**Product:** a pocket stapler for No. 10 staples.

**Who and why**
- Students and office workers who want a stapler that lives in a pencil case, works in the hand or on a desk, and needs no other tool.

**Goals**
- Staples 10 sheets of 80 g/m² paper (about 0.1 mm each) with one thumb press of no more than 110 N.
- Reaches 35 mm in from the paper's edge with the full 10 sheets.
- Opens at least 6 mm at the jaw, so that paper slides in by feel.
- Holds at least 75 staples, and shows from outside when they are running out.
- Opens by at least 135° for loading and stays open by itself. The user shouldn't have to hold anything back while loading.
- Takes No. 10 staples out of paper again.

**Limits**
- At most 100 mm long, 20 mm wide and 36 mm high, over everything that sticks out.
- At most 60 g.

**Must fit**
- Standard No. 10 strips of 50: 9.4 mm wide outside, legs 4.8 mm (up to 5.0 mm), wire 0.5 mm along the strip by 0.3 mm thick.

**Use and environment**
- Indoors, in bags and pockets, handled daily. No rust in normal office use.

**Volume**
- 500,000 a year.

**Shop and suppliers**
- We are an office-goods maker with moulding, machining, presswork, die casting, wire forming, welding, heat treatment, painting and plating. Outside firms supply fasteners, rubber, extrusions, turned parts, printing and packaging.

The designer's answer:

**1. What ten sheets ask of a thumb**

I estimate 31 N a leg to curl the wire, 1 N a leg for each sheet pierced, and 7 N for the springs. Ten sheets then need 2 × 31 + 2 × 10 + 7 = 89 N at the blade. Twelve sheets need 93 N, or about 98 N under the thumb, so I size the load path for 100 N and a 1.2 mm stack.

**2. Thumb over the blade, not a long handle**

The blade stands 73 mm from the hinge and the thumb presses at about 69 mm. Ten sheets therefore take 89 × 73/69 = 94 N, within the 110 N allowed. A nose stretched to the 100 mm limit would move the thumb out by 12 mm and save about 14 N that we don't need, at the cost of pocket length. With thumb, blade and anvil almost in line, the hinge carries little.

**3. Four sheet-steel channels on one pin**

Base, magazine, cover and lever nest and turn on one 2.8 mm pin. The width adds up from the staple: a 9.6 mm channel, then on each side 0.6 mm of magazine, 0.1 mm play, 0.8 mm of base, 0.2 mm for play and paint, and 0.8 mm of lever. That makes 14.6 mm.

A moulded base and lever with 2 mm walls would come to 19.4 mm. The pin's two heads need another 1.25 mm, which breaks the 20 mm limit, and the anvil would still need a steel insert.

The 60 g limit holds the gauge down. I estimate 47 g in all, mostly sheet steel; sheet half as thick again would go past 60 g.

The base's cheeks stiffen it between hinge and anvil, but ten sheets must pass over them to 73 − 35 = 38 mm from the pin. With the jaw shut on the stack, the magazine's underside rises by 0.039 mm per millimetre toward the hinge, so there it stands at 2.4 + 1.0 + 36 × 0.039 = 4.8 mm. The cheeks therefore drop steeply to 3.4 mm at that point, which leaves 1.4 mm, and run straight on to 2.0 mm at their front. A gentler fall, spread over 21 mm, would leave only 1.0 mm at 46 mm from the pin, and a reach of 27 mm.

On a desk the base lies flat. In the hand, the finger below has to sit opposite the thumb, or the stapler tips; the hinge then presses the base down with 100 × (73 − 69)/73 = 5.5 N. Were the base as weak all along as at the relief ahead of the cheeks, which I estimate at 2.8 mm⁴, its rear would bend by 5.5 × 69³ / (3 × 205,000 × 2.8) = 1.0 mm. That takes about 0.2 mm of the 1.4 mm, and ten sheets still pass.

**4. Loading from above, with a pusher that gets out of the way**

Rear loading fails because the pin crosses the channel only 2.4 mm above the floor, and a staple is 4.8 mm high. So the top swings back by 156°, until the lever's rear edge meets the base's cheeks.

A compression spring behind the pusher would have to be held back during loading. Instead, an extension spring runs from a hook on the pusher to a post at the cover's front. Shut, it pulls the pusher forward; when the cover swings over, the same spring draws it back.

The spring has 44 coils of 0.28 mm wire, 3.6 mm outside, and a rate of about 0.039 N/mm. With 0.2 N wound in, it gives about 0.55 N at the last staple and 2.3 N at a full load.

The pusher's lugs run in the magazine's side slots and leave 44.2 mm for staples, which is 88. An oval window near the nose shows the pusher when about 12 are left.

**5. Jaw first, blade second**

The paper must be clamped before the blade moves, so the two return springs differ in strength.
- **Lift spring**, between base and magazine: about 4 N when the jaw is shut, 16 mm from the pin. At the blade that is 4 × 16/73 = 0.9 N.
- **Return leaf**, between lever and cover: an estimated 3.7 N at the blade at rest.

The jaw therefore swings down about 6° first; then the leaf yields and the blade travels 6.3 mm. Leaf and blade are one strip of 0.45 mm spring steel, so a single rivet holds both. The cover's tongue stands in a window in the blade and ends the stroke both ways: 0.8 mm above the crowns, and flush with the nose.

**6. One staple at a time**

The exit gap is 0.7 mm, which passes one 0.5 mm staple but not two. The blade's edge is 9.1 mm wide, exactly the distance between the legs' centre lines, so it pushes on the legs and not just on the crown. At the window 6.1 mm of blade remains: 100 / (6.1 × 0.45) = 36 N/mm².

The cover's web lies 5.3 mm above the floor, which clears 5.0 mm legs.

**7. Turning the legs, and lifting them again**

The anvil is raised from the base's floor. Its two pockets are 1.1 mm deep, with a radius of 3.2 mm. The outer edge of each leg lands on a 35° slope and curls inward.

At the rear, the floor tapers into a tongue, coined to 0.3 mm at its edge. It slips under a crown that is 8.8 mm wide inside.

**8. Shut until pulled, open until pushed**

Two spring fingers in the cover's flanges carry dimples that snap into eyes in the magazine. Each finger bends 0.4 mm over 11.5 mm. With a rigid root that is 1.5 × 205,000 × 0.6 × 0.4 / 11.5² = 560 N/mm², more than twice what soft DC01 bears, so the cover is case-hardened. The magazine is too, for its chute and for the springy tails that hold the top open.

**Making the pieces at 500,000 a year**

- **Base:** DC01, 0.8 mm, blanked, pressed, coined and trimmed. The pivot holes are pierced after forming, so that they line up. Chromed.
- **Magazine and cover:** DC01, 0.6 mm, from progressive dies. Case-hardened; the magazine is chromed, the cover blackened.
- **Lever:** DC01, 0.8 mm, pressed to its arch, then trimmed, pierced and painted.
- **Driver:** progressive die in hard spring strip, which asks for bend radii of four thicknesses, 1.8 mm.
- **Nose cap:** ABS, moulded with 0.6° draft and one slide for its tooth.
- **Pusher:** acetal, from a two-plate mould, with 1 mm side walls.
- **Hinge pin and leaf rivet:** cold-headed C10C, plated, and set at assembly.
- **Springs:** wound on an automatic coiler.
- **Bought:** No. 10 staples.

**Assembly**

1. Rivet the driver under the lever, then slide on the nose cap, which covers the rivet.
2. Snap the pusher into the magazine.
3. Stand the lift spring on the base's boss. Press the magazine down between the cheeks, 1.4 mm behind its place, and slide it forward until its tabs lie under the cheeks' hooks.
4. Hook the feed spring on the cover's post, and pass the cover's tongue through the blade's window.
5. Hook the spring's other end on the pusher, lower the top and line up the holes.
6. Push the pin through and roll its tail over.
7. Load staples and fire a few.

**Check against the brief**

| Target | Verdict |
|---|---|
| 10 sheets, at most 110 N | To be tested; estimated at 94 N |
| Reach 35 mm with 10 sheets | Met: 36 mm |
| Jaw opening 6 mm | Met: 7.7 mm |
| 75 staples, visible | Met: 88, with a window |
| Opens 135° | Met: 156° |
| Stays open; pusher stays back | To be tested |
| Removes staples | To be tested |
| 100 × 20 × 36 mm | Met: 88 × 17 × 32.3 mm |
| 60 g | To be weighed; estimated at 47 g |
| Legs up to 5.0 mm | Met: 5.3 mm of height |
| No rust | To be tested, once the two wound springs, still bare steel, get a coating |
| Daily handling in bags and pockets | Not shown; fatigue of the return leaf and the catch's fingers is to be worked out before release |
| 500,000 a year | The processes suit it, but cycle times, tool counts and assembly stations aren't worked out yet; not costed |

**Weak spots I accept or leave open**

- **Reach.** Paper enters to about 40 mm with the jaw open. A full stack that goes deeper than 36 mm is pinched between magazine and cheeks when the jaw shuts.
- **Load.** 88 staples are not two whole strips. Those would need nearly 6 mm more channel.
- **Hardening.** The catch and the hold-open tails depend on it. Soft pieces would take a set.
- **Blade return.** I estimate 4.1 N of lift at the crowns against up to 3 N of drag from a full strip. That margin needs a trial and stays open until then; if the blade sticks, the leaf must be made stiffer.
- **Remover.** The lever's rear overhangs the tongue by about 2.5 mm, which limits how far the stapler can tilt.

design.py (build123d, millimetres) builds the pieces and their assembly, and ends with product, the parts list, where each made piece names the folder of its shop programs. Its other words: bodies: what moves as one, the first standing still; joins: how the copies of a body hold; joints: a tree, each at 0 in the pose drawn; after: joints that move first; holds_by: the pair that keeps a setting, or hand, or load; lifted: off the floor for this move; stops: copies that meet at the end of a range; followers: pushed along until they touch; springs: their two ends; order: each copy with the way it comes from, and how far; show: about six seconds of the product at work; set: formed after fitting; comes_out: pulls right out; prop: only held or worked on; pushed: stays until it is moved on; limbs: a latch, tab or flap that bends as part of its piece; yearly: how many are made in a year; spec: the ratings, loads, sizes and flows of such a product.

FILE: design.py
"""Pocket stapler for No. 10 staples. Base, magazine, cover and lever turn on one pin."""

from math import asin, atan2, cos, degrees, hypot, radians, sin, sqrt, tan

from build123d import *


# Outlines are corners (x, z) or (x, z, radius). x runs forward from the hinge pin; heights count
# from the pin too, except on the base, where they count from the desk. HALF is half a width.

# Hinge
PIN_Z, PIN_HEAD_D, PIN_HEAD_H, RIM = 10.7, 4.2, 0.9, 0.2
PIN_D, PIN_CONE = 2.8, 25  # the shoulder is a cone, which draws the holes into line
PIVOT_D = PIN_D + 0.2
TAIL_D, TAIL_BORE, TAIL_DEPTH, TAIL_HEAD_D, TAIL_HEAD_H = 2.3, 1.6, 0.6, 3.5, 0.35  # hollow, and rolled over
SIDE_PLAY = 0.1
DRAFT = 0.6  # of the mouldings
REST = 3  # the magazine rests this far above level
DRIVE, OPEN = 4.9, 156  # swing of the lever until the blade is flush with the nose, and to load

# No. 10 staple
STAPLE_W, STAPLE_H, STAPLE_PITCH, STAPLE_WIRE = 9.4, 4.8, 0.5, 0.3
LOADED, STACK = 45, 1.2  # about half a load, and the thickness of 12 sheets
LEG_H = STAPLE_H - STAPLE_WIRE - STACK  # what the anvil turns under the paper

# Magazine, case-hardened
MAG_T, MAG_R = 0.6, 0.3
CHANNEL_HALF = STAPLE_W / 2 + 0.1  # takes No. 10 staples
MAG_HALF = CHANNEL_HALF + MAG_T
MAG_UNDER = -4.4
MAG_REAR, FLOOR_FROM = -4.8, 4  # behind the floor the walls are springy tails
MAG_FLOOR = MAG_UNDER + MAG_T
FRONT, EXIT_GAP = 73.6, 0.7  # inside of the front wall, and the gap behind it
WALL_HIGH, WALL_LOW, WALL_STEP, GUIDE_FROM, GUIDE_TOP = 3.2, 1.05, 52.8, 72.2, 4.2
SLOT_FROM, SLOT_TO, SLOT_W = 5.5, 50.8, 2.0
SIGHT_AT, SIGHT_L, SIGHT_W = (69.8, -1.2), 4.6, 1.7
STOP_X, STOP_UP, STOP_H, STOP_L = 26, -2.15, 1.3, 1.1  # a lanced tab that runs in the cheek's slot
EYE_AT, EYE_L, EYE_W = (50.5, 4.05), 2.2, 1.4  # in an ear of each wall; a dimple of the cover snaps into it
EAR_FROM, EAR_KNEE = 46, 5.7  # flared above the knee, so that the top shuts more easily than it opens
PIP_AT, PIP_D, PIP_H = (-3.65, -0.85), 0.6, 0.25  # on each tail; the cover's spur snaps past it and holds the top open
TAB_GAP, SEAT_HALF = 0.2, 2.2  # between the front tabs, and the notch for the cover's tongue
FLARE, FLARE_FROM, FLARE_L, FLARE_HALF, FLARE_R = 15, 4.5, 1.7, 4.1, 0.6  # leads the blade in when the top is shut
MAG_TAIL = [(FLOOR_FROM, MAG_UNDER), (FLOOR_FROM, -2.8, 0.6), (MAG_REAR, -2.8, 1.5), (MAG_REAR, WALL_HIGH, 2.5), (EAR_FROM, WALL_HIGH, 1.5)]
MAG_WALL = [(WALL_STEP, WALL_LOW, 0.8), (GUIDE_FROM, WALL_LOW, 0.6), (GUIDE_FROM, GUIDE_TOP, 0.3)]
STAPLE_Z, STAPLE_X = MAG_FLOOR + 0.08, FRONT - 0.08  # the first staple, just clear of the bends' radii

# Base
BASE_T, BASE_R = 0.8, 0.6
BASE_HALF = MAG_HALF + SIDE_PLAY + BASE_T
HEEL, CHEEK_END, NOSE_TIP, NOSE_HALF, NOSE_FULL = 5.5, 63.6, 79.6, 8.5, 68.5
CHEEK_REAR, CHEEK_TOP, CHEEK_FRONT, CHEEK_HOOK = -2.8, 14.2, 28.3, 12.4  # behind the lever's skirts
STOP_W, STOP_END = 1.3, 5.4  # slot in the cheek; its top is a hook over the magazine's tab
STOP_Z = PIN_Z + (STOP_X + MAG_T / 2) * sin(radians(REST)) + (STOP_UP + STOP_H / 2) * cos(radians(REST)) + 0.04
STOP_SLOT = [(STOP_X - 2, CHEEK_TOP, 2), (STOP_X - 2, STOP_Z - 1.8, 0.5), (STOP_X - STOP_W / 2, STOP_Z - 1.8, 0.4),  # way in
             (STOP_X - STOP_W / 2 - 0.2, STOP_END, 0.6), (STOP_X + STOP_W / 2 - 0.2, STOP_END, 0.6), (STOP_X + STOP_W / 2 + 0.1, STOP_Z, 0.4),
             (STOP_X - 0.6, STOP_Z, 0.4), (STOP_X - 0.6, CHEEK_HOOK, 0.6)]
CHEEK = [(HEEL, 0), (HEEL, 2.4, 1), (3.8, 5.4, 3), (CHEEK_REAR, 8.1, 2.5), (CHEEK_REAR, CHEEK_TOP, 2.5), *STOP_SLOT, (CHEEK_FRONT, CHEEK_HOOK, 1.5),
         (CHEEK_FRONT, 9.0, 1), (30.5, 6.9, 4), (36.5, 3.5, 6), (CHEEK_END, 2.0, 0.4), (CHEEK_END, 0)]  # low from 36.5 on, for ten sheets under the shut jaw
FLOOR_HALF, NOSE_FROM = BASE_HALF - BASE_T - BASE_R, CHEEK_END + 1.0  # a relief parts the cheeks from the nose
REMOVER_TIP, REMOVER_HALF, REMOVER_EDGE, REMOVER_BEVEL = -3.1, 2.2, 0.3, 7  # coined, to slip under a No. 10 crown
BASE_PLAN = [(REMOVER_TIP, REMOVER_HALF, 1.5), (2, FLOOR_HALF, 6), (NOSE_FROM, FLOOR_HALF, 0.4),
             (NOSE_FROM, BASE_HALF, 0.5), (NOSE_FULL, NOSE_HALF, 5), (NOSE_TIP, NOSE_HALF, 5.5)]
ANVIL_Z, ANVIL_FOOT, ANVIL_TOP = 2.4, (65, 78.2, 7.6, 5.5), (68, 76, 6.5, 2.5)  # from, to, half width, corner radius
RIB_Z, RIB_FOOT, RIB_TOP = 2.0, (42, 70, 3.7, 3), (45, 69, 2.0, 1.6)  # carries the anvil past the cheeks' ends
# Two pockets turn the legs of a No. 10 staple, which land on a slope of 35 degrees; their flanks gather the legs fore and aft
POCKET_X, POCKET_Y, POCKET_CURL, POCKET_DEPTH = 72.95, 2.85, 3.2, 1.1
POCKET_W, POCKET_FLANK, POCKET_R = 0.9, 40, 0.5  # across the bottom, off the upright, and between the two

# Lift spring, between a boss of the base and one of the magazine
LIFT_X, LIFT_D, LIFT_WIRE, LIFT_COILS, LIFT_FREE = 16, 4.6, 0.4, 4, 9.2
LIFT_L = PIN_Z - BASE_T + MAG_UNDER / cos(radians(REST)) + (LIFT_X - LIFT_D / 2) * tan(radians(REST))
BOSS_D, BOSS_H = 2.2, 0.6

# Cover, case-hardened
COVER_T, COVER_R, COVER_HALF = 0.6, 0.3, CHANNEL_HALF - SIDE_PLAY
COVER_UNDER, KNUCKLE = PIVOT_D / 2, 290  # 5.3 over the floor, for No. 10 staples up to 5.0 high; the curl round the pin
FLANGE_FROM, FLANGE_TO, FLANGE_LOW = 4.2, 71.2, 2.8
FLANGE_HIGH, SPUR_TIP, SPUR_UNDER = 5.4, 2, 2.9
PERCH_FROM, PERCH_TO, PERCH_Z, RAIL_Z = 22, 40, 7.6, 7.2  # carries the return leaf above the feed spring
# The catch: a finger in each flange, with a dimple whose slope touches the top of the eye; it lets go at about 7 N on the nose
FINGER_ROOT, FINGER_LOW, FINGER_TOP, SLIT_W, DIMPLE_H = 39, 2.8, 5.35, 0.7, 0.5
DIMPLE_AT = (EYE_AT[0], EYE_AT[1] + (EYE_W - PIP_D) / 2 - DIMPLE_H + SIDE_PLAY)
NOTCH_FROM, NOTCH_TO = WALL_STEP, 54.3
TIE_TO = NOTCH_TO + 1.6  # an upright joins the rail over the finger to the low flange
NOTCH = [(NOTCH_TO, FINGER_TOP + SLIT_W, 0.5), (FINGER_ROOT, FINGER_TOP + SLIT_W, 0.3), (FINGER_ROOT, FINGER_TOP, 0.3),
         (NOTCH_FROM, FINGER_TOP, 0.6), (NOTCH_FROM, FINGER_LOW, 0.6), (FINGER_ROOT, FINGER_LOW, 0.3)]
FLANGE = [(FLANGE_FROM, SPUR_UNDER, 0.3), (SPUR_TIP, SPUR_UNDER, 0.3), (SPUR_TIP, FLANGE_HIGH, 1),
          (PERCH_FROM, PERCH_Z, 10), (PERCH_TO, PERCH_Z, 2), (PERCH_TO + 2, RAIL_Z, 2),
          (TIE_TO, RAIL_Z, 1), (TIE_TO, FLANGE_LOW, 1), (FLANGE_TO, FLANGE_LOW, 0.3)]
OPENING_FROM, OPENING_W = 2, 4.0  # the feed spring swings through it
POST_X, POST_W, POST_NECK, POST_TOP, NECK_H = 70.0, 2.4, 1.4, 6.5, 0.8  # the feed spring's post, bent up out of the opening
POST_ROOT = POST_X + COVER_R + 1.5 * COVER_T
RISER_X, RISER_TOP = 72.35, 3.1  # front flange, which backs the blade and carries the tongue
TONGUE_Z, TONGUE_W, TONGUE_TIP, BLADE_WINDOW_W = 3.6, 3.0, FRONT + MAG_T, 3.2

# Pusher and feed spring
PUSHER_X = STAPLE_X - LOADED * STAPLE_PITCH
PUSHER_L, PUSHER_TOP, PUSHER_WALL, PUSHER_BEVEL = 26.5, 0.7, 1.0, 1.0
PUSHER_HALF = CHANNEL_HALF - 0.12  # just narrower than a staple: it runs free and bears on both legs
PUSHER_FLOOR_L, LUG_X, LUG_L, LUG_OUT = 12, -24.5, 2.7, 0.6
SIDE_ROOT = -PUSHER_FLOOR_L - 1.5 * PUSHER_WALL  # behind it the sides are free to spring
HOOK_X, HOOK_L, HOOK_W, HOOK_TOP, HOOK_KNEE = -26.4, 1.7, 1.2, 6.4, 3.3  # leans back over the knuckle, to keep the spring long
FEED_Z, FEED_D, FEED_WIRE, FEED_COILS, FEED_FREE = 5.2, 3.6, 0.28, 44, 17
FEED_TENSION = 0.2  # N, wound in; the spring pulls 0.55 N at the last staple and 2.3 N at a full load
FEED_FROM, FEED_TO = PUSHER_X + HOOK_X - HOOK_L - 0.3, POST_X + COVER_T + 0.35  # its loops go round the hook and the post
FEED_L = FEED_TO - FEED_FROM
FEED_BACK = PUSHER_X + LUG_X - SLOT_FROM + sqrt((SLOT_W / 2) ** 2 - PUSHER_TOP**2)  # until the lugs meet the slots' rear ends

# Lever: its top is an arc that runs out into a flat, which is SLOPE above level and TOP from the pin
LEVER_T, SHOULDER_R, LEAN, LEAN_DOWN, BLEND_R = 0.8, 2.4, 13, 4.0, 6  # the sides lean in below the shoulders
LEVER_HALF = BASE_HALF + SIDE_PLAY + 0.1 + LEVER_T  # with room for paint
SLOPE, TOP, ARCH_R, FLAT_FROM, LEVER_END = 4.3, 13.1, 385, 64, 75.7
SKIRT = [(-5.7, 7.1, 1.6), (-4.4, -4.9, 5), (27.1, -4.2, 1.1), (29.7, 2.7, 1.5), (31.8, 3.4, 0.4), (32.6, 5.4, 0.5), (33.6, 5.5, 0.45),
         (33.1, 3.1, 0.5), (35.7, 3.5, 0.5), (36.4, 5.8, 0.5), (37.6, 5.9, 0.5), (37.2, 4.3, 0.5), (55, 6.5, 200), (71.3, 7.8, 0.4)]
RAKE = 21  # of the front edge and the windows, off square to the flat
WINDOW_X, WINDOW_PITCH, WINDOW_L, WINDOW_H, WINDOW_DOWN = 66.9, 2.95, 1.75, 2.15, 2.35

# Nose cap, from the front corner of the lever's flat
CAP_TOP, CAP_BOTTOM, CAP_TIP, CAP_RAKE, CAP_R = 2.2, -10.7, 8.0, 27, 3.2
STRIP_HALF, STRIP_H, STRIP_END = 3, 0.2, 6.3  # a raised strip along the top
CAP_WALL = 1.6
PAD_L, PAD_HALF, PAD_RAMP, PAD_EDGE = 19.0, 5, 3.5, 1.1
ARM_L, ARM_IN, ARM_DOWN = 10.6, 4.9, 3.6
TOOTH_X, TOOTH_L, TOOTH_W, TOOTH_H = -15.5, 2.2, 3.6, 0.6  # under the pad, snaps into a slot in the lever's top

# Driver: blade and return leaf in one strip
DRIVER_T, DRIVER_R, BLADE_W = 0.45, 1.8, 9.3
LEAD_W, LEAD_L = 0.1, 1.0  # the blade's corners find the guide when the top is shut; its edge still stands over the staple's legs
BLADE_X, BLADE_LEAN, BLADE_DOWN = FRONT - 0.3, 4.2, 3.5  # square to its radius BLADE_DOWN above the edge
BLADE_FREE = 0.8  # degrees that it is sprung against the front tabs, so that it takes one staple only
LEAF_ROOT, LEAF_KNEE, LEAF_FOOT, LEAF_TOE, LEAF_DROP = 63.5, 50.5, 37, 1.6, 8.5  # along the lever, and degrees down from the root
ROOT_FREE, KNEE_FREE = 3, 10  # degrees bent further than it sits: it lifts the blade with 4.1 N at the crowns and 6.7 N at the bottom
LEAF_W, GAP_FROM, GAP_TO, GAP_NARROW, GAP_WIDE = 10.4, 54, 39.5, 2.2, 7  # at the toe; a tapered gap evens out the stress
RIVET_X, RIVET_D, RIVET_HEAD_D, RIVET_HEAD_H = 67, 2.0, 3.0, 0.5


def turned(x, z, angle):
    """A point swung upward about the hinge pin."""
    a = radians(angle)
    return x * cos(a) - z * sin(a), x * sin(a) + z * cos(a)


def rounded(corners):
    """The face inside an outline."""
    with BuildSketch() as face:
        Polygon(*[c[:2] for c in corners], align=None)
        for x, y, *radius in corners:
            if radius:
                fillet(face.vertices().sort_by_distance((x, y, 0))[0], radius[0])
    return face.sketch


def both_sides(corners):
    """An outline from its half on one side of the x axis."""
    return corners + [(x, -y, *r) for x, y, *r in reversed(corners)]


def channel(half, under, top, t, r):
    """The section of a folded U."""
    return rounded([(-half, top), (-half, under, r + t), (half, under, r + t), (half, top),
                    (half - t, top), (half - t, under + t, r), (t - half, under + t, r), (t - half, top)])


def emboss(plane, d, h, t):
    """A round boss with walls at 45 degrees, raised from the sheet's face at plane, and the pit behind it."""
    boss = Solid.make_cone(d / 2 + h, d / 2, h, plane)
    return boss, Solid.make_cone(d / 2 + h, d / 2, h, plane.offset(-t))


def mound(foot, top, height, under):
    """A swell of the base's floor up to its face (under = 0) or to its underside (under = BASE_T)."""
    with BuildPart() as swell:
        for z, (x0, x1, half, r) in ((BASE_T, foot), (height, top)):
            with BuildSketch(Plane.XY.offset(z - under)), Locations(((x0 + x1) / 2, 0)):
                RectangleRounded(x1 - x0 - 0.6 * under, 2 * half - 0.8 * under, r - 0.3 * under)
        loft()
        fillet(swell.edges().group_by(Axis.Z)[-1], 1.6 - under)
    return swell.part


def anvil(under):
    """The raised anvil with its rib and its two pockets."""
    rim, half = POCKET_CURL + under, POCKET_W / 2 + under * tan(radians(45 - POCKET_FLANK / 2))
    with BuildPart() as pocket:
        with BuildSketch():
            add(whole([(half + rim * tan(radians(POCKET_FLANK)), 0), (half, rim, POCKET_R + under)]))
        revolve(axis=Axis.X)
    with BuildPart() as raised:
        add([mound(ANVIL_FOOT, ANVIL_TOP, ANVIL_Z, under), mound(RIB_FOOT, RIB_TOP, RIB_Z, under)])
        for y in (-POCKET_Y, POCKET_Y):
            with Locations((POCKET_X, y, ANVIL_Z - POCKET_DEPTH + POCKET_CURL)):
                add(pocket.part, mode=Mode.SUBTRACT)
    return raised.part


def remover_bevel():
    """What is coined down at the remover's tip."""
    slope = tan(radians(REMOVER_BEVEL))
    with BuildPart() as wedge:
        with BuildSketch(Plane.XZ):
            Polygon((REMOVER_TIP - 1, REMOVER_EDGE - slope), (REMOVER_TIP + (BASE_T - REMOVER_EDGE) / slope, BASE_T), (REMOVER_TIP - 1, BASE_T), align=None)
        extrude(amount=FLOOR_HALF, both=True)
    return wedge.part


def make_base():
    with BuildPart() as base:
        with BuildSketch(Plane.YZ):
            add(channel(BASE_HALF, 0, 2 * PIN_Z, BASE_T, BASE_R))
        extrude(amount=NOSE_TIP, both=True)
        with BuildSketch(Plane.XZ):
            add(rounded(CHEEK))
            with Locations((0, PIN_Z)):
                Circle(PIVOT_D / 2, mode=Mode.SUBTRACT)
        extrude(amount=BASE_HALF, both=True, mode=Mode.INTERSECT)
        with BuildSketch():
            add(rounded(both_sides(BASE_PLAN)))
        extrude(amount=BASE_T, dir=(0, 0, 1))
        boss, pit = emboss(Plane((LIFT_X, 0, BASE_T)), BOSS_D, BOSS_H, BASE_T)
        add([anvil(0), boss])
        add([anvil(BASE_T), pit, remover_bevel()], mode=Mode.SUBTRACT)
    return base.part


def flare(middle, foot, knee):
    """The section of an upright of the magazine that leans outward above its knee."""
    with BuildSketch() as section:
        with BuildLine():
            tip = (middle + FLARE_L * sin(radians(FLARE)), knee + FLARE_L * cos(radians(FLARE)))
            FilletPolyline((middle, foot), (middle, knee), tip, radius=FLARE_R + MAG_T / 2)
        trace(line_width=MAG_T)
    return section.sketch


def make_magazine():
    bend_top, nose, ear_top = MAG_FLOOR + MAG_R, FRONT + MAG_T, EAR_KNEE - 0.3
    with BuildPart() as magazine:
        with BuildSketch(Plane.YZ.offset(MAG_REAR)):
            add(channel(MAG_HALF, MAG_UNDER, EAR_KNEE, MAG_T, MAG_R))
        extrude(amount=FRONT - EXIT_GAP - MAG_REAR, dir=(1, 0, 0))
        # Front tabs, folded in from the walls
        with BuildSketch(Plane.XY.offset(bend_top)):
            add(rounded([(GUIDE_FROM, MAG_HALF), (nose, MAG_HALF, MAG_R + MAG_T), (nose, TAB_GAP / 2), (FRONT, TAB_GAP / 2),
                         (FRONT, CHANNEL_HALF, MAG_R), (GUIDE_FROM, CHANNEL_HALF)]))
            mirror(about=Plane.XZ)
        extrude(amount=GUIDE_TOP - bend_top, dir=(0, 0, 1))
        with BuildSketch(Plane.YZ.offset(FRONT)):
            Polygon((TAB_GAP / 2, MAG_UNDER), (CHANNEL_HALF - MAG_R, MAG_UNDER), (CHANNEL_HALF - MAG_R, bend_top), (TAB_GAP / 2, bend_top), align=None)
            mirror(about=Plane.YZ)
        extrude(amount=MAG_T, dir=(1, 0, 0))
        with Locations((FRONT, 0, TONGUE_Z)):  # seat of the cover's tongue
            Box(4 * MAG_T, 2 * SEAT_HALF, GUIDE_TOP, align=(Align.CENTER, Align.CENTER, Align.MIN), mode=Mode.SUBTRACT)
        with BuildSketch(Plane.XZ):
            add(rounded([*MAG_TAIL, (EAR_FROM, ear_top), (WALL_STEP, ear_top), *MAG_WALL, (nose, GUIDE_TOP), (nose, MAG_UNDER)]))
            Circle(PIVOT_D / 2, mode=Mode.SUBTRACT)
            SlotArc(Edge.make_line((SLOT_FROM, 0), (SLOT_TO, 0)), SLOT_W, mode=Mode.SUBTRACT)
            with Locations(SIGHT_AT):
                SlotOverall(SIGHT_L, SIGHT_W, mode=Mode.SUBTRACT)
            with Locations(EYE_AT):
                SlotOverall(EYE_L, EYE_W, mode=Mode.SUBTRACT)
        extrude(amount=MAG_HALF, both=True, mode=Mode.INTERSECT)
        with BuildSketch(Plane.XZ.offset(-SEAT_HALF)):
            add(flare(FRONT + MAG_T / 2, TONGUE_Z, FLARE_FROM))
        mirror(extrude(amount=FLARE_HALF - SEAT_HALF, dir=(0, 1, 0)), Plane.XZ)
        with BuildSketch(Plane.YZ.offset(EAR_FROM)):
            add(flare(MAG_HALF - MAG_T / 2, ear_top, EAR_KNEE))
        mirror(extrude(amount=WALL_STEP - EAR_FROM, dir=(1, 0, 0)), Plane.XZ)
        forms = [emboss(Plane((LIFT_X, 0, MAG_UNDER), z_dir=(0, 0, -1)), BOSS_D, BOSS_H, MAG_T)]
        forms += [emboss(Plane((PIP_AT[0], side * CHANNEL_HALF, PIP_AT[1]), z_dir=(0, -side, 0)), PIP_D, PIP_H, MAG_T) for side in (-1, 1)]
        for raised, pit in forms:
            add(raised)
            add(pit, mode=Mode.SUBTRACT)
        with Locations((STOP_X + STOP_L / 2, 0, STOP_UP)):  # stop tabs, lanced from the walls
            Box(STOP_L, 2 * MAG_HALF, STOP_H, mode=Mode.SUBTRACT)
        with Locations([(STOP_X, side * (MAG_HALF + (STOP_L - MAG_T) / 2), STOP_UP) for side in (-1, 1)]):
            Box(MAG_T, STOP_L, STOP_H)
    return magazine.part

def make_cover():
    web_half, web_top, outer_r = COVER_HALF - COVER_T - COVER_R, COVER_UNDER + COVER_T, COVER_R + COVER_T
    post_front, riser_front = POST_X + COVER_T, RISER_X + COVER_T
    with BuildPart() as flanges:
        with BuildSketch(Plane.YZ):
            add(channel(COVER_HALF, COVER_UNDER, PERCH_Z, COVER_T, COVER_R))
        extrude(amount=FLANGE_TO, dir=(1, 0, 0))
        with BuildSketch(Plane.XZ):
            add(rounded([(FLANGE_FROM, 0), *FLANGE, (FLANGE_TO, 0)]))
            add(rounded([(NOTCH_TO, 0), *NOTCH, (FINGER_ROOT, 0)]), mode=Mode.SUBTRACT)
        extrude(amount=COVER_HALF, both=True, mode=Mode.INTERSECT)
        for side in (-1, 1):
            dimple, pit = emboss(Plane((DIMPLE_AT[0], side * COVER_HALF, DIMPLE_AT[1]), z_dir=(0, side, 0)), PIP_D, DIMPLE_H, COVER_T)
            add(dimple)
            add(pit, mode=Mode.SUBTRACT)
    with BuildPart() as cover:
        with BuildSketch(Plane.XZ):  # knuckle, web and front flange
            Circle(web_top)
            Circle(COVER_UNDER, mode=Mode.SUBTRACT)
            Polygon((0, 0), turned(0, 3 * web_top, KNUCKLE), (0, 3 * web_top), align=None, mode=Mode.SUBTRACT)
            add(rounded([(0, COVER_UNDER), (riser_front, COVER_UNDER, outer_r), (riser_front, RISER_TOP), (RISER_X, RISER_TOP), (RISER_X, web_top, COVER_R), (0, web_top)]))
        extrude(amount=web_half, both=True)
        add(flanges.part)
        with BuildSketch(Plane.XY.offset(COVER_UNDER)):
            add(rounded(both_sides([(OPENING_FROM, OPENING_W / 2, 1), (POST_ROOT, OPENING_W / 2)])))
        extrude(amount=COVER_T, dir=(0, 0, 1), mode=Mode.SUBTRACT)
        with BuildSketch(Plane.XZ):  # post
            add(rounded([(POST_ROOT, COVER_UNDER), (POST_ROOT, web_top), (post_front, web_top, COVER_R), (post_front, POST_TOP), (POST_X, POST_TOP), (POST_X, COVER_UNDER, outer_r)]))
        extrude(amount=POST_W / 2, both=True)
        with Locations([(POST_X, side * (POST_W + POST_NECK) / 2, FEED_Z) for side in (-1, 1)]):
            Box(2 * COVER_T, POST_W, NECK_H, mode=Mode.SUBTRACT)
        with BuildSketch(Plane.XZ):  # tongue
            add(rounded([(RISER_X, RISER_TOP), (riser_front, RISER_TOP), (riser_front, TONGUE_Z, COVER_R), (TONGUE_TIP, TONGUE_Z),
                         (TONGUE_TIP, TONGUE_Z + COVER_T), (RISER_X, TONGUE_Z + COVER_T, outer_r)]))
        extrude(amount=TONGUE_W / 2, both=True)
    return cover.part


def pusher_outside():
    """The pusher's block with its lugs, before it is cored out. Its face is at x = 0."""
    draft = (PUSHER_TOP - MAG_FLOOR) * tan(radians(DRAFT))
    with BuildPart() as block:
        with BuildSketch(Plane.XY.offset(PUSHER_TOP)):
            Rectangle(PUSHER_L, 2 * PUSHER_HALF, align=(Align.MAX, Align.CENTER))
        extrude(amount=PUSHER_TOP - MAG_FLOOR, dir=(0, 0, -1), taper=DRAFT)
        chamfer(block.edges().group_by(Axis.Z)[0].filter_by(Axis.X), 0.2)
        with BuildSketch(Plane.YZ.offset(LUG_X)):  # lugs, with a lead-in below
            Polygon((0, PUSHER_TOP), (0, -PUSHER_TOP), (PUSHER_HALF - draft, -PUSHER_TOP), (PUSHER_HALF + LUG_OUT, 0.3), (PUSHER_HALF + LUG_OUT, PUSHER_TOP), align=None)
            mirror(about=Plane.YZ)
        extrude(amount=LUG_L, dir=(1, 0, 0))
    return block.part


def make_pusher():
    w, back, draft = PUSHER_WALL, HOOK_X - HOOK_L, (HOOK_TOP - MAG_FLOOR) * tan(radians(DRAFT))
    with BuildPart() as spine:  # with the hook of the feed spring
        with BuildSketch(Plane.XZ):
            add(rounded([(-w, MAG_FLOOR), (-w, PUSHER_TOP), (HOOK_X + 4, PUSHER_TOP), (HOOK_X, HOOK_KNEE, 0.5), (HOOK_X - draft / 3, HOOK_TOP, 0.8),
                         (back - 2 * w, HOOK_TOP, 0.8), (back - 2 * w, HOOK_TOP - 2.1), (back - w, HOOK_TOP - 2.1), (back - w, HOOK_TOP - 1.1, 0.4),
                         (back, HOOK_TOP - 1.1, 0.4), (back, HOOK_KNEE), (-PUSHER_L, PUSHER_TOP + 0.8), (draft - PUSHER_L, MAG_FLOOR)]))
        extrude(amount=HOOK_W, both=True)
        with BuildSketch(Plane.YZ):
            Polygon((-HOOK_W / 2 - draft, MAG_FLOOR), (HOOK_W / 2 + draft, MAG_FLOOR), (HOOK_W / 2, HOOK_TOP), (-HOOK_W / 2, HOOK_TOP), align=None)
        extrude(amount=2 * PUSHER_L, both=True, mode=Mode.INTERSECT)
    with BuildPart() as pusher:
        add(pusher_outside())
        with BuildSketch(Plane.XY.offset(PUSHER_TOP)), Locations((-w - 0.3, 0)):
            RectangleRounded(PUSHER_L, 2 * (PUSHER_HALF - w), 0.5, align=(Align.MAX, Align.CENTER))
        extrude(amount=PUSHER_TOP - MAG_FLOOR, dir=(0, 0, -1), taper=DRAFT, mode=Mode.SUBTRACT)
        with Locations((-w, 0, MAG_FLOOR)):  # behind the floor, the sides spring in
            Box(PUSHER_FLOOR_L, 2 * PUSHER_HALF - w, w, align=(Align.MAX, Align.CENTER, Align.MIN))
        add(spine.part)
        with BuildSketch(Plane.XZ):  # the bevel clears the blade
            Polygon((0, PUSHER_TOP), (-PUSHER_BEVEL, PUSHER_TOP), (0, PUSHER_TOP - PUSHER_BEVEL), align=None)
        extrude(amount=PUSHER_HALF, both=True, mode=Mode.SUBTRACT)
    return pusher.part


def shouldered(half, top, bottom, crease, radius, blend=BLEND_R):
    """Half a section whose side leans in from the height of the crease up to a round shoulder."""
    return [(half, bottom), (half, crease, blend), (half - (top - crease) * tan(radians(LEAN)), top, radius)]


def whole(half):
    """A section from its half on one side of the upright axis."""
    return rounded(half + [(-y, *rest) for y, *rest in reversed(half)])


def lever_form(under):
    """The arched body of the lever up to its outside (under = 0) or its inside (under = LEVER_T), with the flat level."""
    crease = TOP - LEAN_DOWN - under * tan(radians(LEAN / 2))
    with BuildPart() as form:
        with BuildSketch(Plane.YZ.offset(FLAT_FROM)) as section:
            add(whole(shouldered(LEVER_HALF - under, TOP - under, -TOP, crease, SHOULDER_R - under)))
        revolve(axis=Axis((FLAT_FROM, 0, TOP - ARCH_R), (0, -1, 0)), revolution_arc=12.5)
        extrude(section.sketch, LEVER_END + 5 - FLAT_FROM, dir=(1, 0, 0))
    return form.part


def raked(x, down):
    """The point so far down the lever's side on a raked line that meets the flat at x."""
    return x - down * tan(radians(RAKE)), TOP - down


def lever_side():
    """The lever's trimmed outline, with the flat level."""
    skirt = [(*turned(x, z, -SLOPE), r) for x, z, r in SKIRT]
    return [*skirt[:-1], (*raked(LEVER_END, TOP - skirt[-1][1]), skirt[-1][2]), raked(LEVER_END, -1), (skirt[0][0] + 8, TOP + 1), (skirt[0][0] + 8, skirt[0][1] + 1.7)]


def window(k):
    x = WINDOW_X + k * WINDOW_PITCH + WINDOW_DOWN * tan(radians(RAKE))
    return [(*raked(x + i * WINDOW_L / 2, WINDOW_DOWN + j * WINDOW_H / 2), 0.45) for i, j in ((-1, 1), (1, 1), (1, -1), (-1, -1))]


def tooth_slot():
    rear, front, half = LEVER_END + TOOTH_X - TOOTH_L - 0.4, LEVER_END + TOOTH_X + 0.1, TOOTH_W / 2 + 0.5
    return both_sides([(rear, half, 0.4), (front, half, 0.4)])


def make_lever():
    with BuildPart() as lever:
        add(lever_form(0))
        add(lever_form(LEVER_T), mode=Mode.SUBTRACT)
        with BuildSketch(Plane.XZ):
            add(rounded(lever_side()))
            for k in range(3):
                add(rounded(window(k)), mode=Mode.SUBTRACT)
        extrude(amount=LEVER_HALF + 1, both=True, mode=Mode.INTERSECT)
        for side, d in ((1, PIN_D + 0.1), (-1, TAIL_D + 0.1)):
            with BuildSketch(Plane.XZ):
                Circle(d / 2)
            extrude(amount=side * (LEVER_HALF + 1), mode=Mode.SUBTRACT)
        with Locations((RIVET_X, 0, TOP)):
            CounterSinkHole((RIVET_D + 0.1) / 2, RIVET_HEAD_D / 2, counter_sink_angle=90)
        with BuildSketch(Plane.XY.offset(TOP)):
            add(rounded(tooth_slot()))
        extrude(amount=2 * LEVER_T, both=True, mode=Mode.SUBTRACT)
    return lever.part


def drafted(section, length):
    """A body of the cap that starts on the raked joint and shrinks by the draft along x; section(shrink) is its half outline (y, z)."""
    wires = []
    for x in (0, length):
        half = [(y, z / cos(radians(RAKE)), *r) for y, z, *r in section(abs(x) * tan(radians(DRAFT)))]
        wires.append((Plane((x, 0, 0), x_dir=(0, 1, 0), z_dir=(1, 0, -tan(radians(RAKE)))) * whole(half)).face().outer_wire())
    return Solid.make_loft(wires, ruled=True)


def crown(s):
    return shouldered(LEVER_HALF - s, CAP_TOP - s, CAP_BOTTOM + s, -LEAN_DOWN, CAP_R, blend=0.5)


def strip(s):
    return [(STRIP_HALF - s, CAP_TOP - 1 + s), (STRIP_HALF - s, CAP_TOP + STRIP_H - s)]


CAP_FRONT = Plane((CAP_TIP, 0, CAP_TOP), x_dir=(0, 1, 0), z_dir=(1, 0, -tan(radians(CAP_RAKE))))


def cap_nose():
    """The outside of the cap ahead of the joint."""
    with BuildPart() as nose:
        add(drafted(crown, CAP_TIP + 1))
        split(bisect_by=CAP_FRONT, keep=Keep.BOTTOM)
        face = nose.faces().sort_by(Axis(CAP_FRONT.origin, CAP_FRONT.z_dir))[-1]
        fillet(face.edges().sort_by(Axis.Z)[0], 1.3)
        add(drafted(strip, STRIP_END - CAP_TOP * tan(radians(RAKE))))
    return nose.part


def make_nose_cap():
    """The hollow nose, the springy thumb pad over the lever, and two arms inside it. x = 0 is the end of the lever's flat, z = 0 its face."""
    arm_out, wall, lean = LEVER_HALF - LEVER_T - 0.06, LEVER_HALF - CAP_WALL, tan(radians(LEAN))

    def room(s):
        return [(wall - s, CAP_BOTTOM - 1), (wall - s, -ARM_DOWN - s, 0.4), (ARM_IN - s, -ARM_DOWN - s), (ARM_IN - s, -s, 0.6)]

    def plug(s):
        return [(arm_out - (0.2 + s) * lean - s, 0.2 - ARM_DOWN + s), (arm_out - (ARM_DOWN - LEVER_T) * lean - s, -LEVER_T - 0.02 - s, SHOULDER_R - LEVER_T + 0.2)]

    with BuildPart() as pad:
        add([drafted(crown, -PAD_L - 1), drafted(strip, -PAD_L - 1)])
        add(drafted(lambda s: [(PAD_HALF - s, s), (PAD_HALF - s, 2 * CAP_TOP)], -PAD_L - 1), mode=Mode.INTERSECT)
        with BuildSketch(Plane.XZ):
            Polygon((2, -1), (2, CAP_TOP + 1), (PAD_RAMP - PAD_L + 2, CAP_TOP + 1), (PAD_RAMP - PAD_L, CAP_TOP), (-PAD_L, PAD_EDGE), (-PAD_L, -1), align=None)
        extrude(amount=LEVER_HALF, both=True, mode=Mode.INTERSECT)
    with BuildPart() as cap:
        add([cap_nose(), pad.part, drafted(plug, -ARM_L)])
        add(drafted(room, CAP_TIP).split(CAP_FRONT.offset(-CAP_WALL), Keep.BOTTOM), mode=Mode.SUBTRACT)
        add(drafted(lambda s: room(-s), -PAD_L - 2), mode=Mode.SUBTRACT)
        with BuildSketch(Plane.XZ):  # the tooth, and a rib that meets the lever's front edge
            Polygon((TOOTH_X, 0.5), (TOOTH_X - TOOTH_L, 0.5), (TOOTH_X - TOOTH_L, 0.2), (TOOTH_X - 0.4, -TOOTH_H), (TOOTH_X, -TOOTH_H), align=None)
            Polygon((0, 0), (-TOOTH_H * tan(radians(RAKE)), -TOOTH_H), (CAP_TIP - 2.5, -TOOTH_H), (CAP_TIP - 2.5, 0), align=None)
        extrude(amount=TOOTH_W / 2, both=True)
    return cap.part


def driver_path():
    """Corners of the strip's middle plane, from the blade's edge to the leaf's toe, with the lever's flat level."""
    lean, seat = REST + BLADE_LEAN - SLOPE, TOP - LEVER_T - DRIVER_T / 2
    knee = (LEAF_KNEE, seat - (LEAF_ROOT - LEAF_KNEE) * tan(radians(LEAF_DROP)))
    foot = turned(LEAF_FOOT, PERCH_Z + DRIVER_T / 2 - 0.03, REST - SLOPE)
    shoulder = (BLADE_X / cos(radians(lean)) - seat * tan(radians(lean)), seat)
    return [turned(BLADE_X, -BLADE_DOWN, lean), shoulder, (LEAF_ROOT, seat), knee, foot, (foot[0] - LEAF_TOE, foot[1] + 0.1)]


def blade_window():
    """Heights of the window's edges, along the blade from its edge."""
    low, high = (turned(BLADE_X, z, -BLADE_LEAN - swing) for z, swing in ((TONGUE_Z, 0), (TONGUE_Z + COVER_T, -DRIVE)))
    return low[1] + BLADE_DOWN, high[1] + BLADE_DOWN


def leaf_gap():
    return both_sides([(GAP_TO, GAP_WIDE / 2, 1), (GAP_FROM, GAP_NARROW / 2, 1)])


def make_driver():
    """The blade with its window, a seat riveted under the lever, and the arched return leaf."""
    edge, shoulder, *_, toe = path = driver_path()
    low, high = blade_window()
    blade = Plane((edge[0], 0, edge[1]), x_dir=(0, 1, 0), z_dir=(shoulder[1] - edge[1], 0, edge[0] - shoulder[0]))
    with BuildPart() as driver:
        with BuildSketch(Plane.XZ):
            with BuildLine():
                FilletPolyline(*path, radius=DRIVER_R + DRIVER_T / 2)
            trace(line_width=DRIVER_T)
        extrude(amount=LEAF_W / 2, both=True)
        with BuildSketch():
            add(rounded(both_sides([(toe[0] - 1, LEAF_W / 2), (LEAF_FOOT, LEAF_W / 2), (LEAF_ROOT, BLADE_W / 2), (LEVER_END, BLADE_W / 2)])))
            add(rounded(leaf_gap()), mode=Mode.SUBTRACT)
        extrude(amount=TOP, both=True, mode=Mode.INTERSECT)
        with BuildSketch(blade):
            Polygon((BLADE_W / 2 - LEAD_W, 0), (BLADE_W / 2, 0), (BLADE_W / 2, LEAD_L), align=None)
            mirror(about=Plane.YZ)
            with Locations((0, (low + high) / 2)):
                RectangleRounded(BLADE_WINDOW_W, high - low, 0.2)
        extrude(amount=DRIVER_T, both=True, mode=Mode.SUBTRACT)
        with Locations((RIVET_X, 0, TOP)):
            Hole((RIVET_D + 0.1) / 2)
    return driver.part


def pin_shank():
    """Corners (r, z) from the head's rim to the tail. The far skirt seats on the cone, so that riveting doesn't pinch the hinge."""
    cone = [(d / 2, LEVER_HALF - LEVER_T - (d - TAIL_D - 0.1) / 2 / tan(radians(PIN_CONE))) for d in (PIN_D, TAIL_D)]
    return [(PIN_HEAD_D / 2, -LEVER_HALF - RIM), (PIN_HEAD_D / 2, -LEVER_HALF), (PIN_D / 2, -LEVER_HALF), *cone, (TAIL_D / 2, LEVER_HALF)]


def make_hinge_pin():
    lip, floor = LEVER_HALF + TAIL_HEAD_H, LEVER_HALF - TAIL_DEPTH
    with BuildPart() as pin:
        with BuildSketch(Plane.XZ) as section:
            with BuildLine():
                side = Polyline(*pin_shank(), (TAIL_HEAD_D / 2, LEVER_HALF), (TAIL_HEAD_D / 2, lip), (TAIL_BORE / 2, lip), (TAIL_BORE / 2, floor), (0, floor - 0.2))
                dome = TangentArc((0, -LEVER_HALF - PIN_HEAD_H), side @ 0, tangent=(1, 0))
                Line(dome @ 0, side @ 1)
            make_face()
            fillet(section.vertices().group_by(Axis.Y)[-1], 0.3)
        revolve(axis=Axis.Z)
    return pin.part


def make_leaf_rivet():
    grip = LEVER_T + DRIVER_T
    with BuildPart() as rivet:
        with BuildSketch(Plane.XZ):
            add(rounded([(0, 0), (RIVET_HEAD_D / 2, 0), (RIVET_D / 2, (RIVET_D - RIVET_HEAD_D) / 2), (RIVET_D / 2, -grip),
                         (RIVET_HEAD_D / 2, -grip), (RIVET_HEAD_D / 2, -grip - RIVET_HEAD_H, 0.3), (0, -grip - RIVET_HEAD_H)]))
        revolve(axis=Axis.Z)
    return rivet.part


def coil(d, wire, length):
    with BuildPart() as spring:
        with BuildSketch():
            Circle(d / 2)
            Circle(d / 2 - wire, mode=Mode.SUBTRACT)
        extrude(amount=length)
    return spring.part


def make_lift_spring():
    return coil(LIFT_D, LIFT_WIRE, LIFT_L)


def make_feed_spring():
    return coil(FEED_D, FEED_WIRE, FEED_L)


def make_staples(count):
    """A glued strip that stands on z = 0 and runs back from x = 0."""
    with BuildPart() as staple:
        with BuildSketch(Plane.YZ):
            add(channel(STAPLE_W / 2, -STAPLE_H, 0, STAPLE_WIRE, 0.05), rotation=180)
        extrude(amount=STAPLE_PITCH, dir=(-1, 0, 0))
        outside = [e for e in staple.edges() if abs(e.center().Y) > STAPLE_W / 2 - 0.2 or e.center().Z > STAPLE_H - 0.01]
        chamfer([e for e in outside if e.center().Z > 0 and e.bounding_box().size.X < 0.01], 0.08)  # the wire's edges
    with BuildPart() as strip:
        with Locations([(-k * STAPLE_PITCH, 0) for k in range(count)]):
            add(staple.part)
    return strip.part


def make_staple_crown():
    """The top of the strip's first staple, with as much of its legs as stays in the paper."""
    return split(make_staples(1), Plane.XY.offset(LEG_H))


def make_staple_leg():
    return Box(STAPLE_PITCH, STAPLE_WIRE, LEG_H, align=(Align.MAX, Align.CENTER, Align.MIN))


def place(x, z, angle=REST, y=0):
    """Where a point of the magazine, or of the lever, lies in the product."""
    x, z = turned(x, z, angle)
    return [x, y, PIN_Z + z]


def way(angle):
    return [cos(radians(angle)), 0, sin(radians(angle))]


FORWARD, UP, DOWN = way(REST), way(REST + 90), way(REST - 90)
SIDES = (("near", -1), ("far", 1))
HINGE = {"at": [0, 0, PIN_Z], "axis": [0, 1, 0]}
JAW = REST + degrees(asin((PIN_Z - ANVIL_Z) / hypot(FRONT + MAG_T, MAG_UNDER)) + atan2(MAG_UNDER, FRONT + MAG_T))  # down to the anvil
ON_PAPER = degrees(STACK / FRONT)  # the jaw stops so much sooner on 12 sheets

if __name__ == "__main__":
    in_magazine = Pos(0, 0, PIN_Z) * Rot(0, -REST, 0)
    in_lever = Pos(0, 0, PIN_Z) * Rot(0, -SLOPE, 0)
    first = in_magazine * Pos(STAPLE_X, 0, STAPLE_Z)
    assembly = Compound(children=[
        Location() * make_base(),  # Base-1
        Pos(LIFT_X, 0, BASE_T) * make_lift_spring(),  # Lift spring-1
        in_magazine * make_magazine(),  # Magazine-1
        in_magazine * Pos(PUSHER_X, 0, 0) * make_pusher(),  # Pusher-1
        in_magazine * Pos(STAPLE_X - STAPLE_PITCH, 0, STAPLE_Z) * make_staples(LOADED - 1),  # Staple strip-1
        first * make_staple_crown(),  # Staple crown-1
        *[first * Pos(0, side * (STAPLE_W - STAPLE_WIRE) / 2, 0) * make_staple_leg() for side in (-1, 1)],  # Staple leg
        in_magazine * make_cover(),  # Cover-1
        in_magazine * Pos(FEED_FROM, 0, FEED_Z) * Rot(0, 90, 0) * Rot(0, 0, 90) * make_feed_spring(),  # Feed spring-1
        in_lever * make_lever(),  # Lever-1
        in_lever * make_driver(),  # Driver-1
        in_lever * Pos(RIVET_X, 0, TOP) * make_leaf_rivet(),  # Leaf rivet-1
        in_lever * Pos(LEVER_END, 0, TOP) * make_nose_cap(),  # Nose cap-1
        Pos(0, 0, PIN_Z) * Rot(-90, 0, 0) * make_hinge_pin(),  # Hinge pin-1
    ])

product = {
    "name": "Pocket stapler for No. 10 staples",
    "yearly": 500000,

    "pieces": {
        "Base": {"folder": "base", "material": "steel DC01", "finish": "chrome"},
        "Magazine": {"folder": "magazine", "material": "steel DC01", "finish": "chrome"},
        "Cover": {"folder": "cover", "material": "steel DC01", "finish": "blackened steel"},
        "Lever": {"folder": "lever", "material": "steel DC01", "finish": "#726d62 paint"},
        "Nose cap": {"folder": "nose_cap", "material": "ABS", "finish": "black plastic"},
        "Pusher": {"folder": "pusher", "material": "acetal (POM)", "finish": "#0a8fb5 plastic"},
        "Driver": {"folder": "driver", "material": "spring steel", "finish": "nickel steel"},
        "Hinge pin": {"folder": "hinge_pin", "material": "cold-heading steel C10C", "finish": "nickel steel", "set": True},
        "Leaf rivet": {"folder": "leaf_rivet", "material": "cold-heading steel C10C", "finish": "zinc steel", "set": True},
        "Feed spring": {"folder": "feed_spring", "material": "spring steel", "finish": "steel"},
        "Lift spring": {"folder": "lift_spring", "material": "spring steel", "finish": "steel"},
        "Staple strip": {"bought": "No. 10 staples, glued strip", "material": "steel", "finish": "zinc steel", "prop": True},
        "Staple crown": {"bought": "No. 10 staple", "material": "steel", "finish": "zinc steel"},
        "Staple leg": {"bought": "No. 10 staple", "material": "steel", "finish": "zinc steel"},
    },
    "bodies": {
        "base": ["Base-1", "Lift spring-1"],
        "magazine": ["Magazine-1", "Staple strip-1"],  # the strip lies loose and slides forward as it is used up
        "staple": ["Staple crown-1"], "near leg": ["Staple leg-1"], "far leg": ["Staple leg-2"],
        "pusher": ["Pusher-1"],
        "cover": ["Cover-1", "Feed spring-1"],
        "lever": ["Lever-1", "Driver-1", "Leaf rivet-1", "Nose cap-1", "Hinge pin-1"],
    },
    "joins": [["Leaf rivet-1", "Driver-1", "stake"], ["Leaf rivet-1", "Lever-1", "stake"], ["Hinge pin-1", "Lever-1", "stake"], ["Nose cap-1", "Lever-1", "snap"]],
    "joints": [
        {"name": "jaw", "type": "hinge", "on": "base", "moves": "magazine", **HINGE, "range": [0, JAW]},
        # As the strip is used up the pusher runs 22 mm further forward, to the slots' front ends
        {"name": "feed", "type": "slide", "on": "magazine", "moves": "pusher", "at": place(PUSHER_X, 0), "axis": FORWARD, "range": [-FEED_BACK, 0]},
        # The fingers hold the top shut and the tails hold it open; the feed spring draws the pusher back during the swing, not before it
        {"name": "open", "type": "hinge", "on": "magazine", "moves": "cover", **HINGE, "range": [-OPEN, 0], "after": {"feed": -FEED_BACK},
         "holds_by": ["near finger", "Magazine-1"], "lifted": True},
        # The jaw shuts first, as its spring is the weaker; on paper the stroke ends 0.2 degrees sooner, on the clinched staple
        {"name": "drive", "type": "hinge", "on": "cover", "moves": "lever", **HINGE, "range": [0, DRIVE], "holds_by": ["leaf", "Cover-1"]},
        {"name": "eject", "type": "slide", "on": "magazine", "moves": "staple", "at": place(STAPLE_X, 0), "axis": DOWN, "range": [0, 12], "comes_out": True},
        *[{"name": leg, "type": "hinge", "on": "staple", "moves": leg, "at": place(STAPLE_X, STAPLE_Z + LEG_H, y=side * (STAPLE_W / 2 - STAPLE_WIRE)),
           "axis": [-side * v for v in FORWARD], "range": [0, 90], "holds_by": "load"} for leg, side in (("near leg", -1), ("far leg", 1))],
    ],
    "stops": [
        {"joint": "jaw", "at": 0, "between": ["Magazine-1", "Base-1"]},
        {"joint": "jaw", "at": JAW, "between": ["Magazine-1", "Base-1"]},
        {"joint": "feed", "at": 0, "between": ["Pusher-1", "Staple strip-1"]},
        {"joint": "feed", "at": -FEED_BACK, "between": ["near side", "Magazine-1"]},
        {"joint": "open", "at": 0, "between": ["Cover-1", "Magazine-1"]},
        {"joint": "open", "at": -OPEN, "between": ["Lever-1", "Base-1"]},
        {"joint": "drive", "at": 0, "between": ["Driver-1", "Cover-1"]},
        {"joint": "drive", "at": DRIVE, "between": ["Driver-1", "Cover-1"]},
    ],
    "limbs": [
        {"name": "leaf", "of": "Driver-1", "box": [[20, -6, -2], [LEAF_ROOT, 6, TOP]], "at": place(*driver_path()[2], SLOPE), "axis": [0, 1, 0], "range": [0, 7]},
        {"name": "pad", "of": "Nose cap-1", "box": [[-PAD_L - 1, -PAD_HALF - 1, -TOOTH_H - 0.1], [-0.5, PAD_HALF + 1, CAP_TOP + 1]],
         "at": place(LEVER_END - 0.5, TOP + CAP_TOP / 2, SLOPE), "axis": [0, 1, 0], "range": [0, 2.6]},
        *[{"name": f"{name} side", "of": "Pusher-1", "box": [[-PUSHER_L - 1, side * PUSHER_HALF - 1.4, -5], [SIDE_ROOT, side * PUSHER_HALF + 1.4, 2]],
           "at": place(PUSHER_X + SIDE_ROOT, 0, y=side * (PUSHER_HALF - PUSHER_WALL / 2)), "axis": [side * v for v in UP], "range": [0, 4]}
          for name, side in SIDES],
        *[{"name": f"{name} finger", "of": "Cover-1",
           "box": [[FINGER_ROOT + 0.4, side * COVER_HALF - 1, FINGER_LOW - 0.2], [NOTCH_FROM + 0.5, side * COVER_HALF + 1, FINGER_TOP + 0.2]],
           "at": place(FINGER_ROOT + 0.4, DIMPLE_AT[1], y=side * (COVER_HALF - COVER_T / 2)), "axis": [-side * v for v in UP], "range": [0, 2.2]}
          for name, side in SIDES],
        *[{"name": f"{name} tail", "of": "Magazine-1", "box": [[MAG_REAR - 1, side * MAG_HALF - 1.5, -3], [FLOOR_FROM - 1, side * MAG_HALF + 1, WALL_HIGH + 1]],
           "at": place(FLOOR_FROM - 1, 0, y=side * (MAG_HALF - MAG_T / 2)), "axis": [-side * v for v in UP], "range": [0, 1.3]}
          for name, side in SIDES],
    ],
    "followers": [
        {"joint": "leaf", "between": ["leaf", "Cover-1"], "toward": -1},
        *[{"joint": f"{name} {limb}", "between": [f"{name} {limb}", other], "toward": -1}
          for name, _ in SIDES for limb, other in (("finger", "Magazine-1"), ("tail", "Cover-1"))],
        {"joint": "eject", "between": ["Staple crown-1", "Driver-1"], "pushed": True},
        {"joint": "near leg", "between": ["Staple leg-1", "Base-1"], "toward": -1},
        {"joint": "far leg", "between": ["Staple leg-2", "Base-1"], "toward": -1},
    ],
    "springs": [
        {"copy": "Lift spring-1", "from": ["base", [LIFT_X, 0, BASE_T]], "to": ["magazine", [LIFT_X, 0, BASE_T + LIFT_L]]},
        {"copy": "Feed spring-1", "from": ["pusher", place(FEED_FROM, FEED_Z)], "to": ["cover", place(FEED_TO, FEED_Z)]},
    ],
    "order": [
        {"put": ["Base-1"]},
        {"put": ["Lift spring-1"], "from": [0, 0, 1], "travel": 20},
        {"group": "magazine", "steps": [
            {"put": ["Magazine-1"]},
            {"put": ["Pusher-1"], "path": [[5 * v for v in FORWARD], [12 * v for v in UP]]},
            {"put": ["Staple strip-1"], "from": UP, "travel": 12},  # the staples go in last of all, through the opened top
            {"put": ["Staple crown-1", "Staple leg-1", "Staple leg-2"], "from": UP, "travel": 12}]},
        {"put": ["@magazine"], "path": [[-1.4, 0, 0], [0, 0, 20]]},
        {"group": "top", "steps": [
            {"put": ["Lever-1"]},
            {"put": ["Driver-1"], "from": way(-90 + SLOPE), "travel": 25},
            {"put": ["Leaf rivet-1"], "from": way(90 + SLOPE), "travel": 6},
            {"put": ["Nose cap-1"], "from": way(SLOPE), "travel": 22},
            {"group": "cover", "steps": [{"put": ["Cover-1"]}, {"put": ["Feed spring-1"], "from": UP, "travel": 8}]},
            {"put": ["@cover"], "path": [[-2 * v for v in FORWARD], [20 * v for v in DOWN]]}]},
        {"put": ["@top"], "from": UP, "travel": 25},  # the feed spring's rear loop is hooked on the pusher on the way
        {"put": ["Hinge pin-1"], "from": [0, -1, 0], "travel": 20},
    ],
    "spec": {"size": [88, None, 32],
             # The press for 12 sheets; it arises only with the jaw shut, and runs through blade, staple and anvil
             "loads": [{"on": "Nose cap-1", "newtons": 100, "way": [0, 0, -1], "at": place(LEVER_END - 5, TOP + CAP_TOP, SLOPE)}],
             "work": [{"drive": "drive", "by": "hand", "out": "eject", "travel": 5, "newtons": 100}]},
    "show": [
        {"move": {"jaw": JAW - ON_PAPER}, "seconds": 0.7},
        {"move": {"drive": DRIVE - 0.2}, "seconds": 1.2},
        {"move": {"drive": 0}, "seconds": 0.5},
        {"move": {"jaw": 0, "eject": 11.6}, "seconds": 0.5},
        {"move": {"open": -OPEN, "feed": -FEED_BACK}, "seconds": 1.8},
        {"move": {"open": 0, "feed": 0}, "seconds": 1.7},
    ],
}
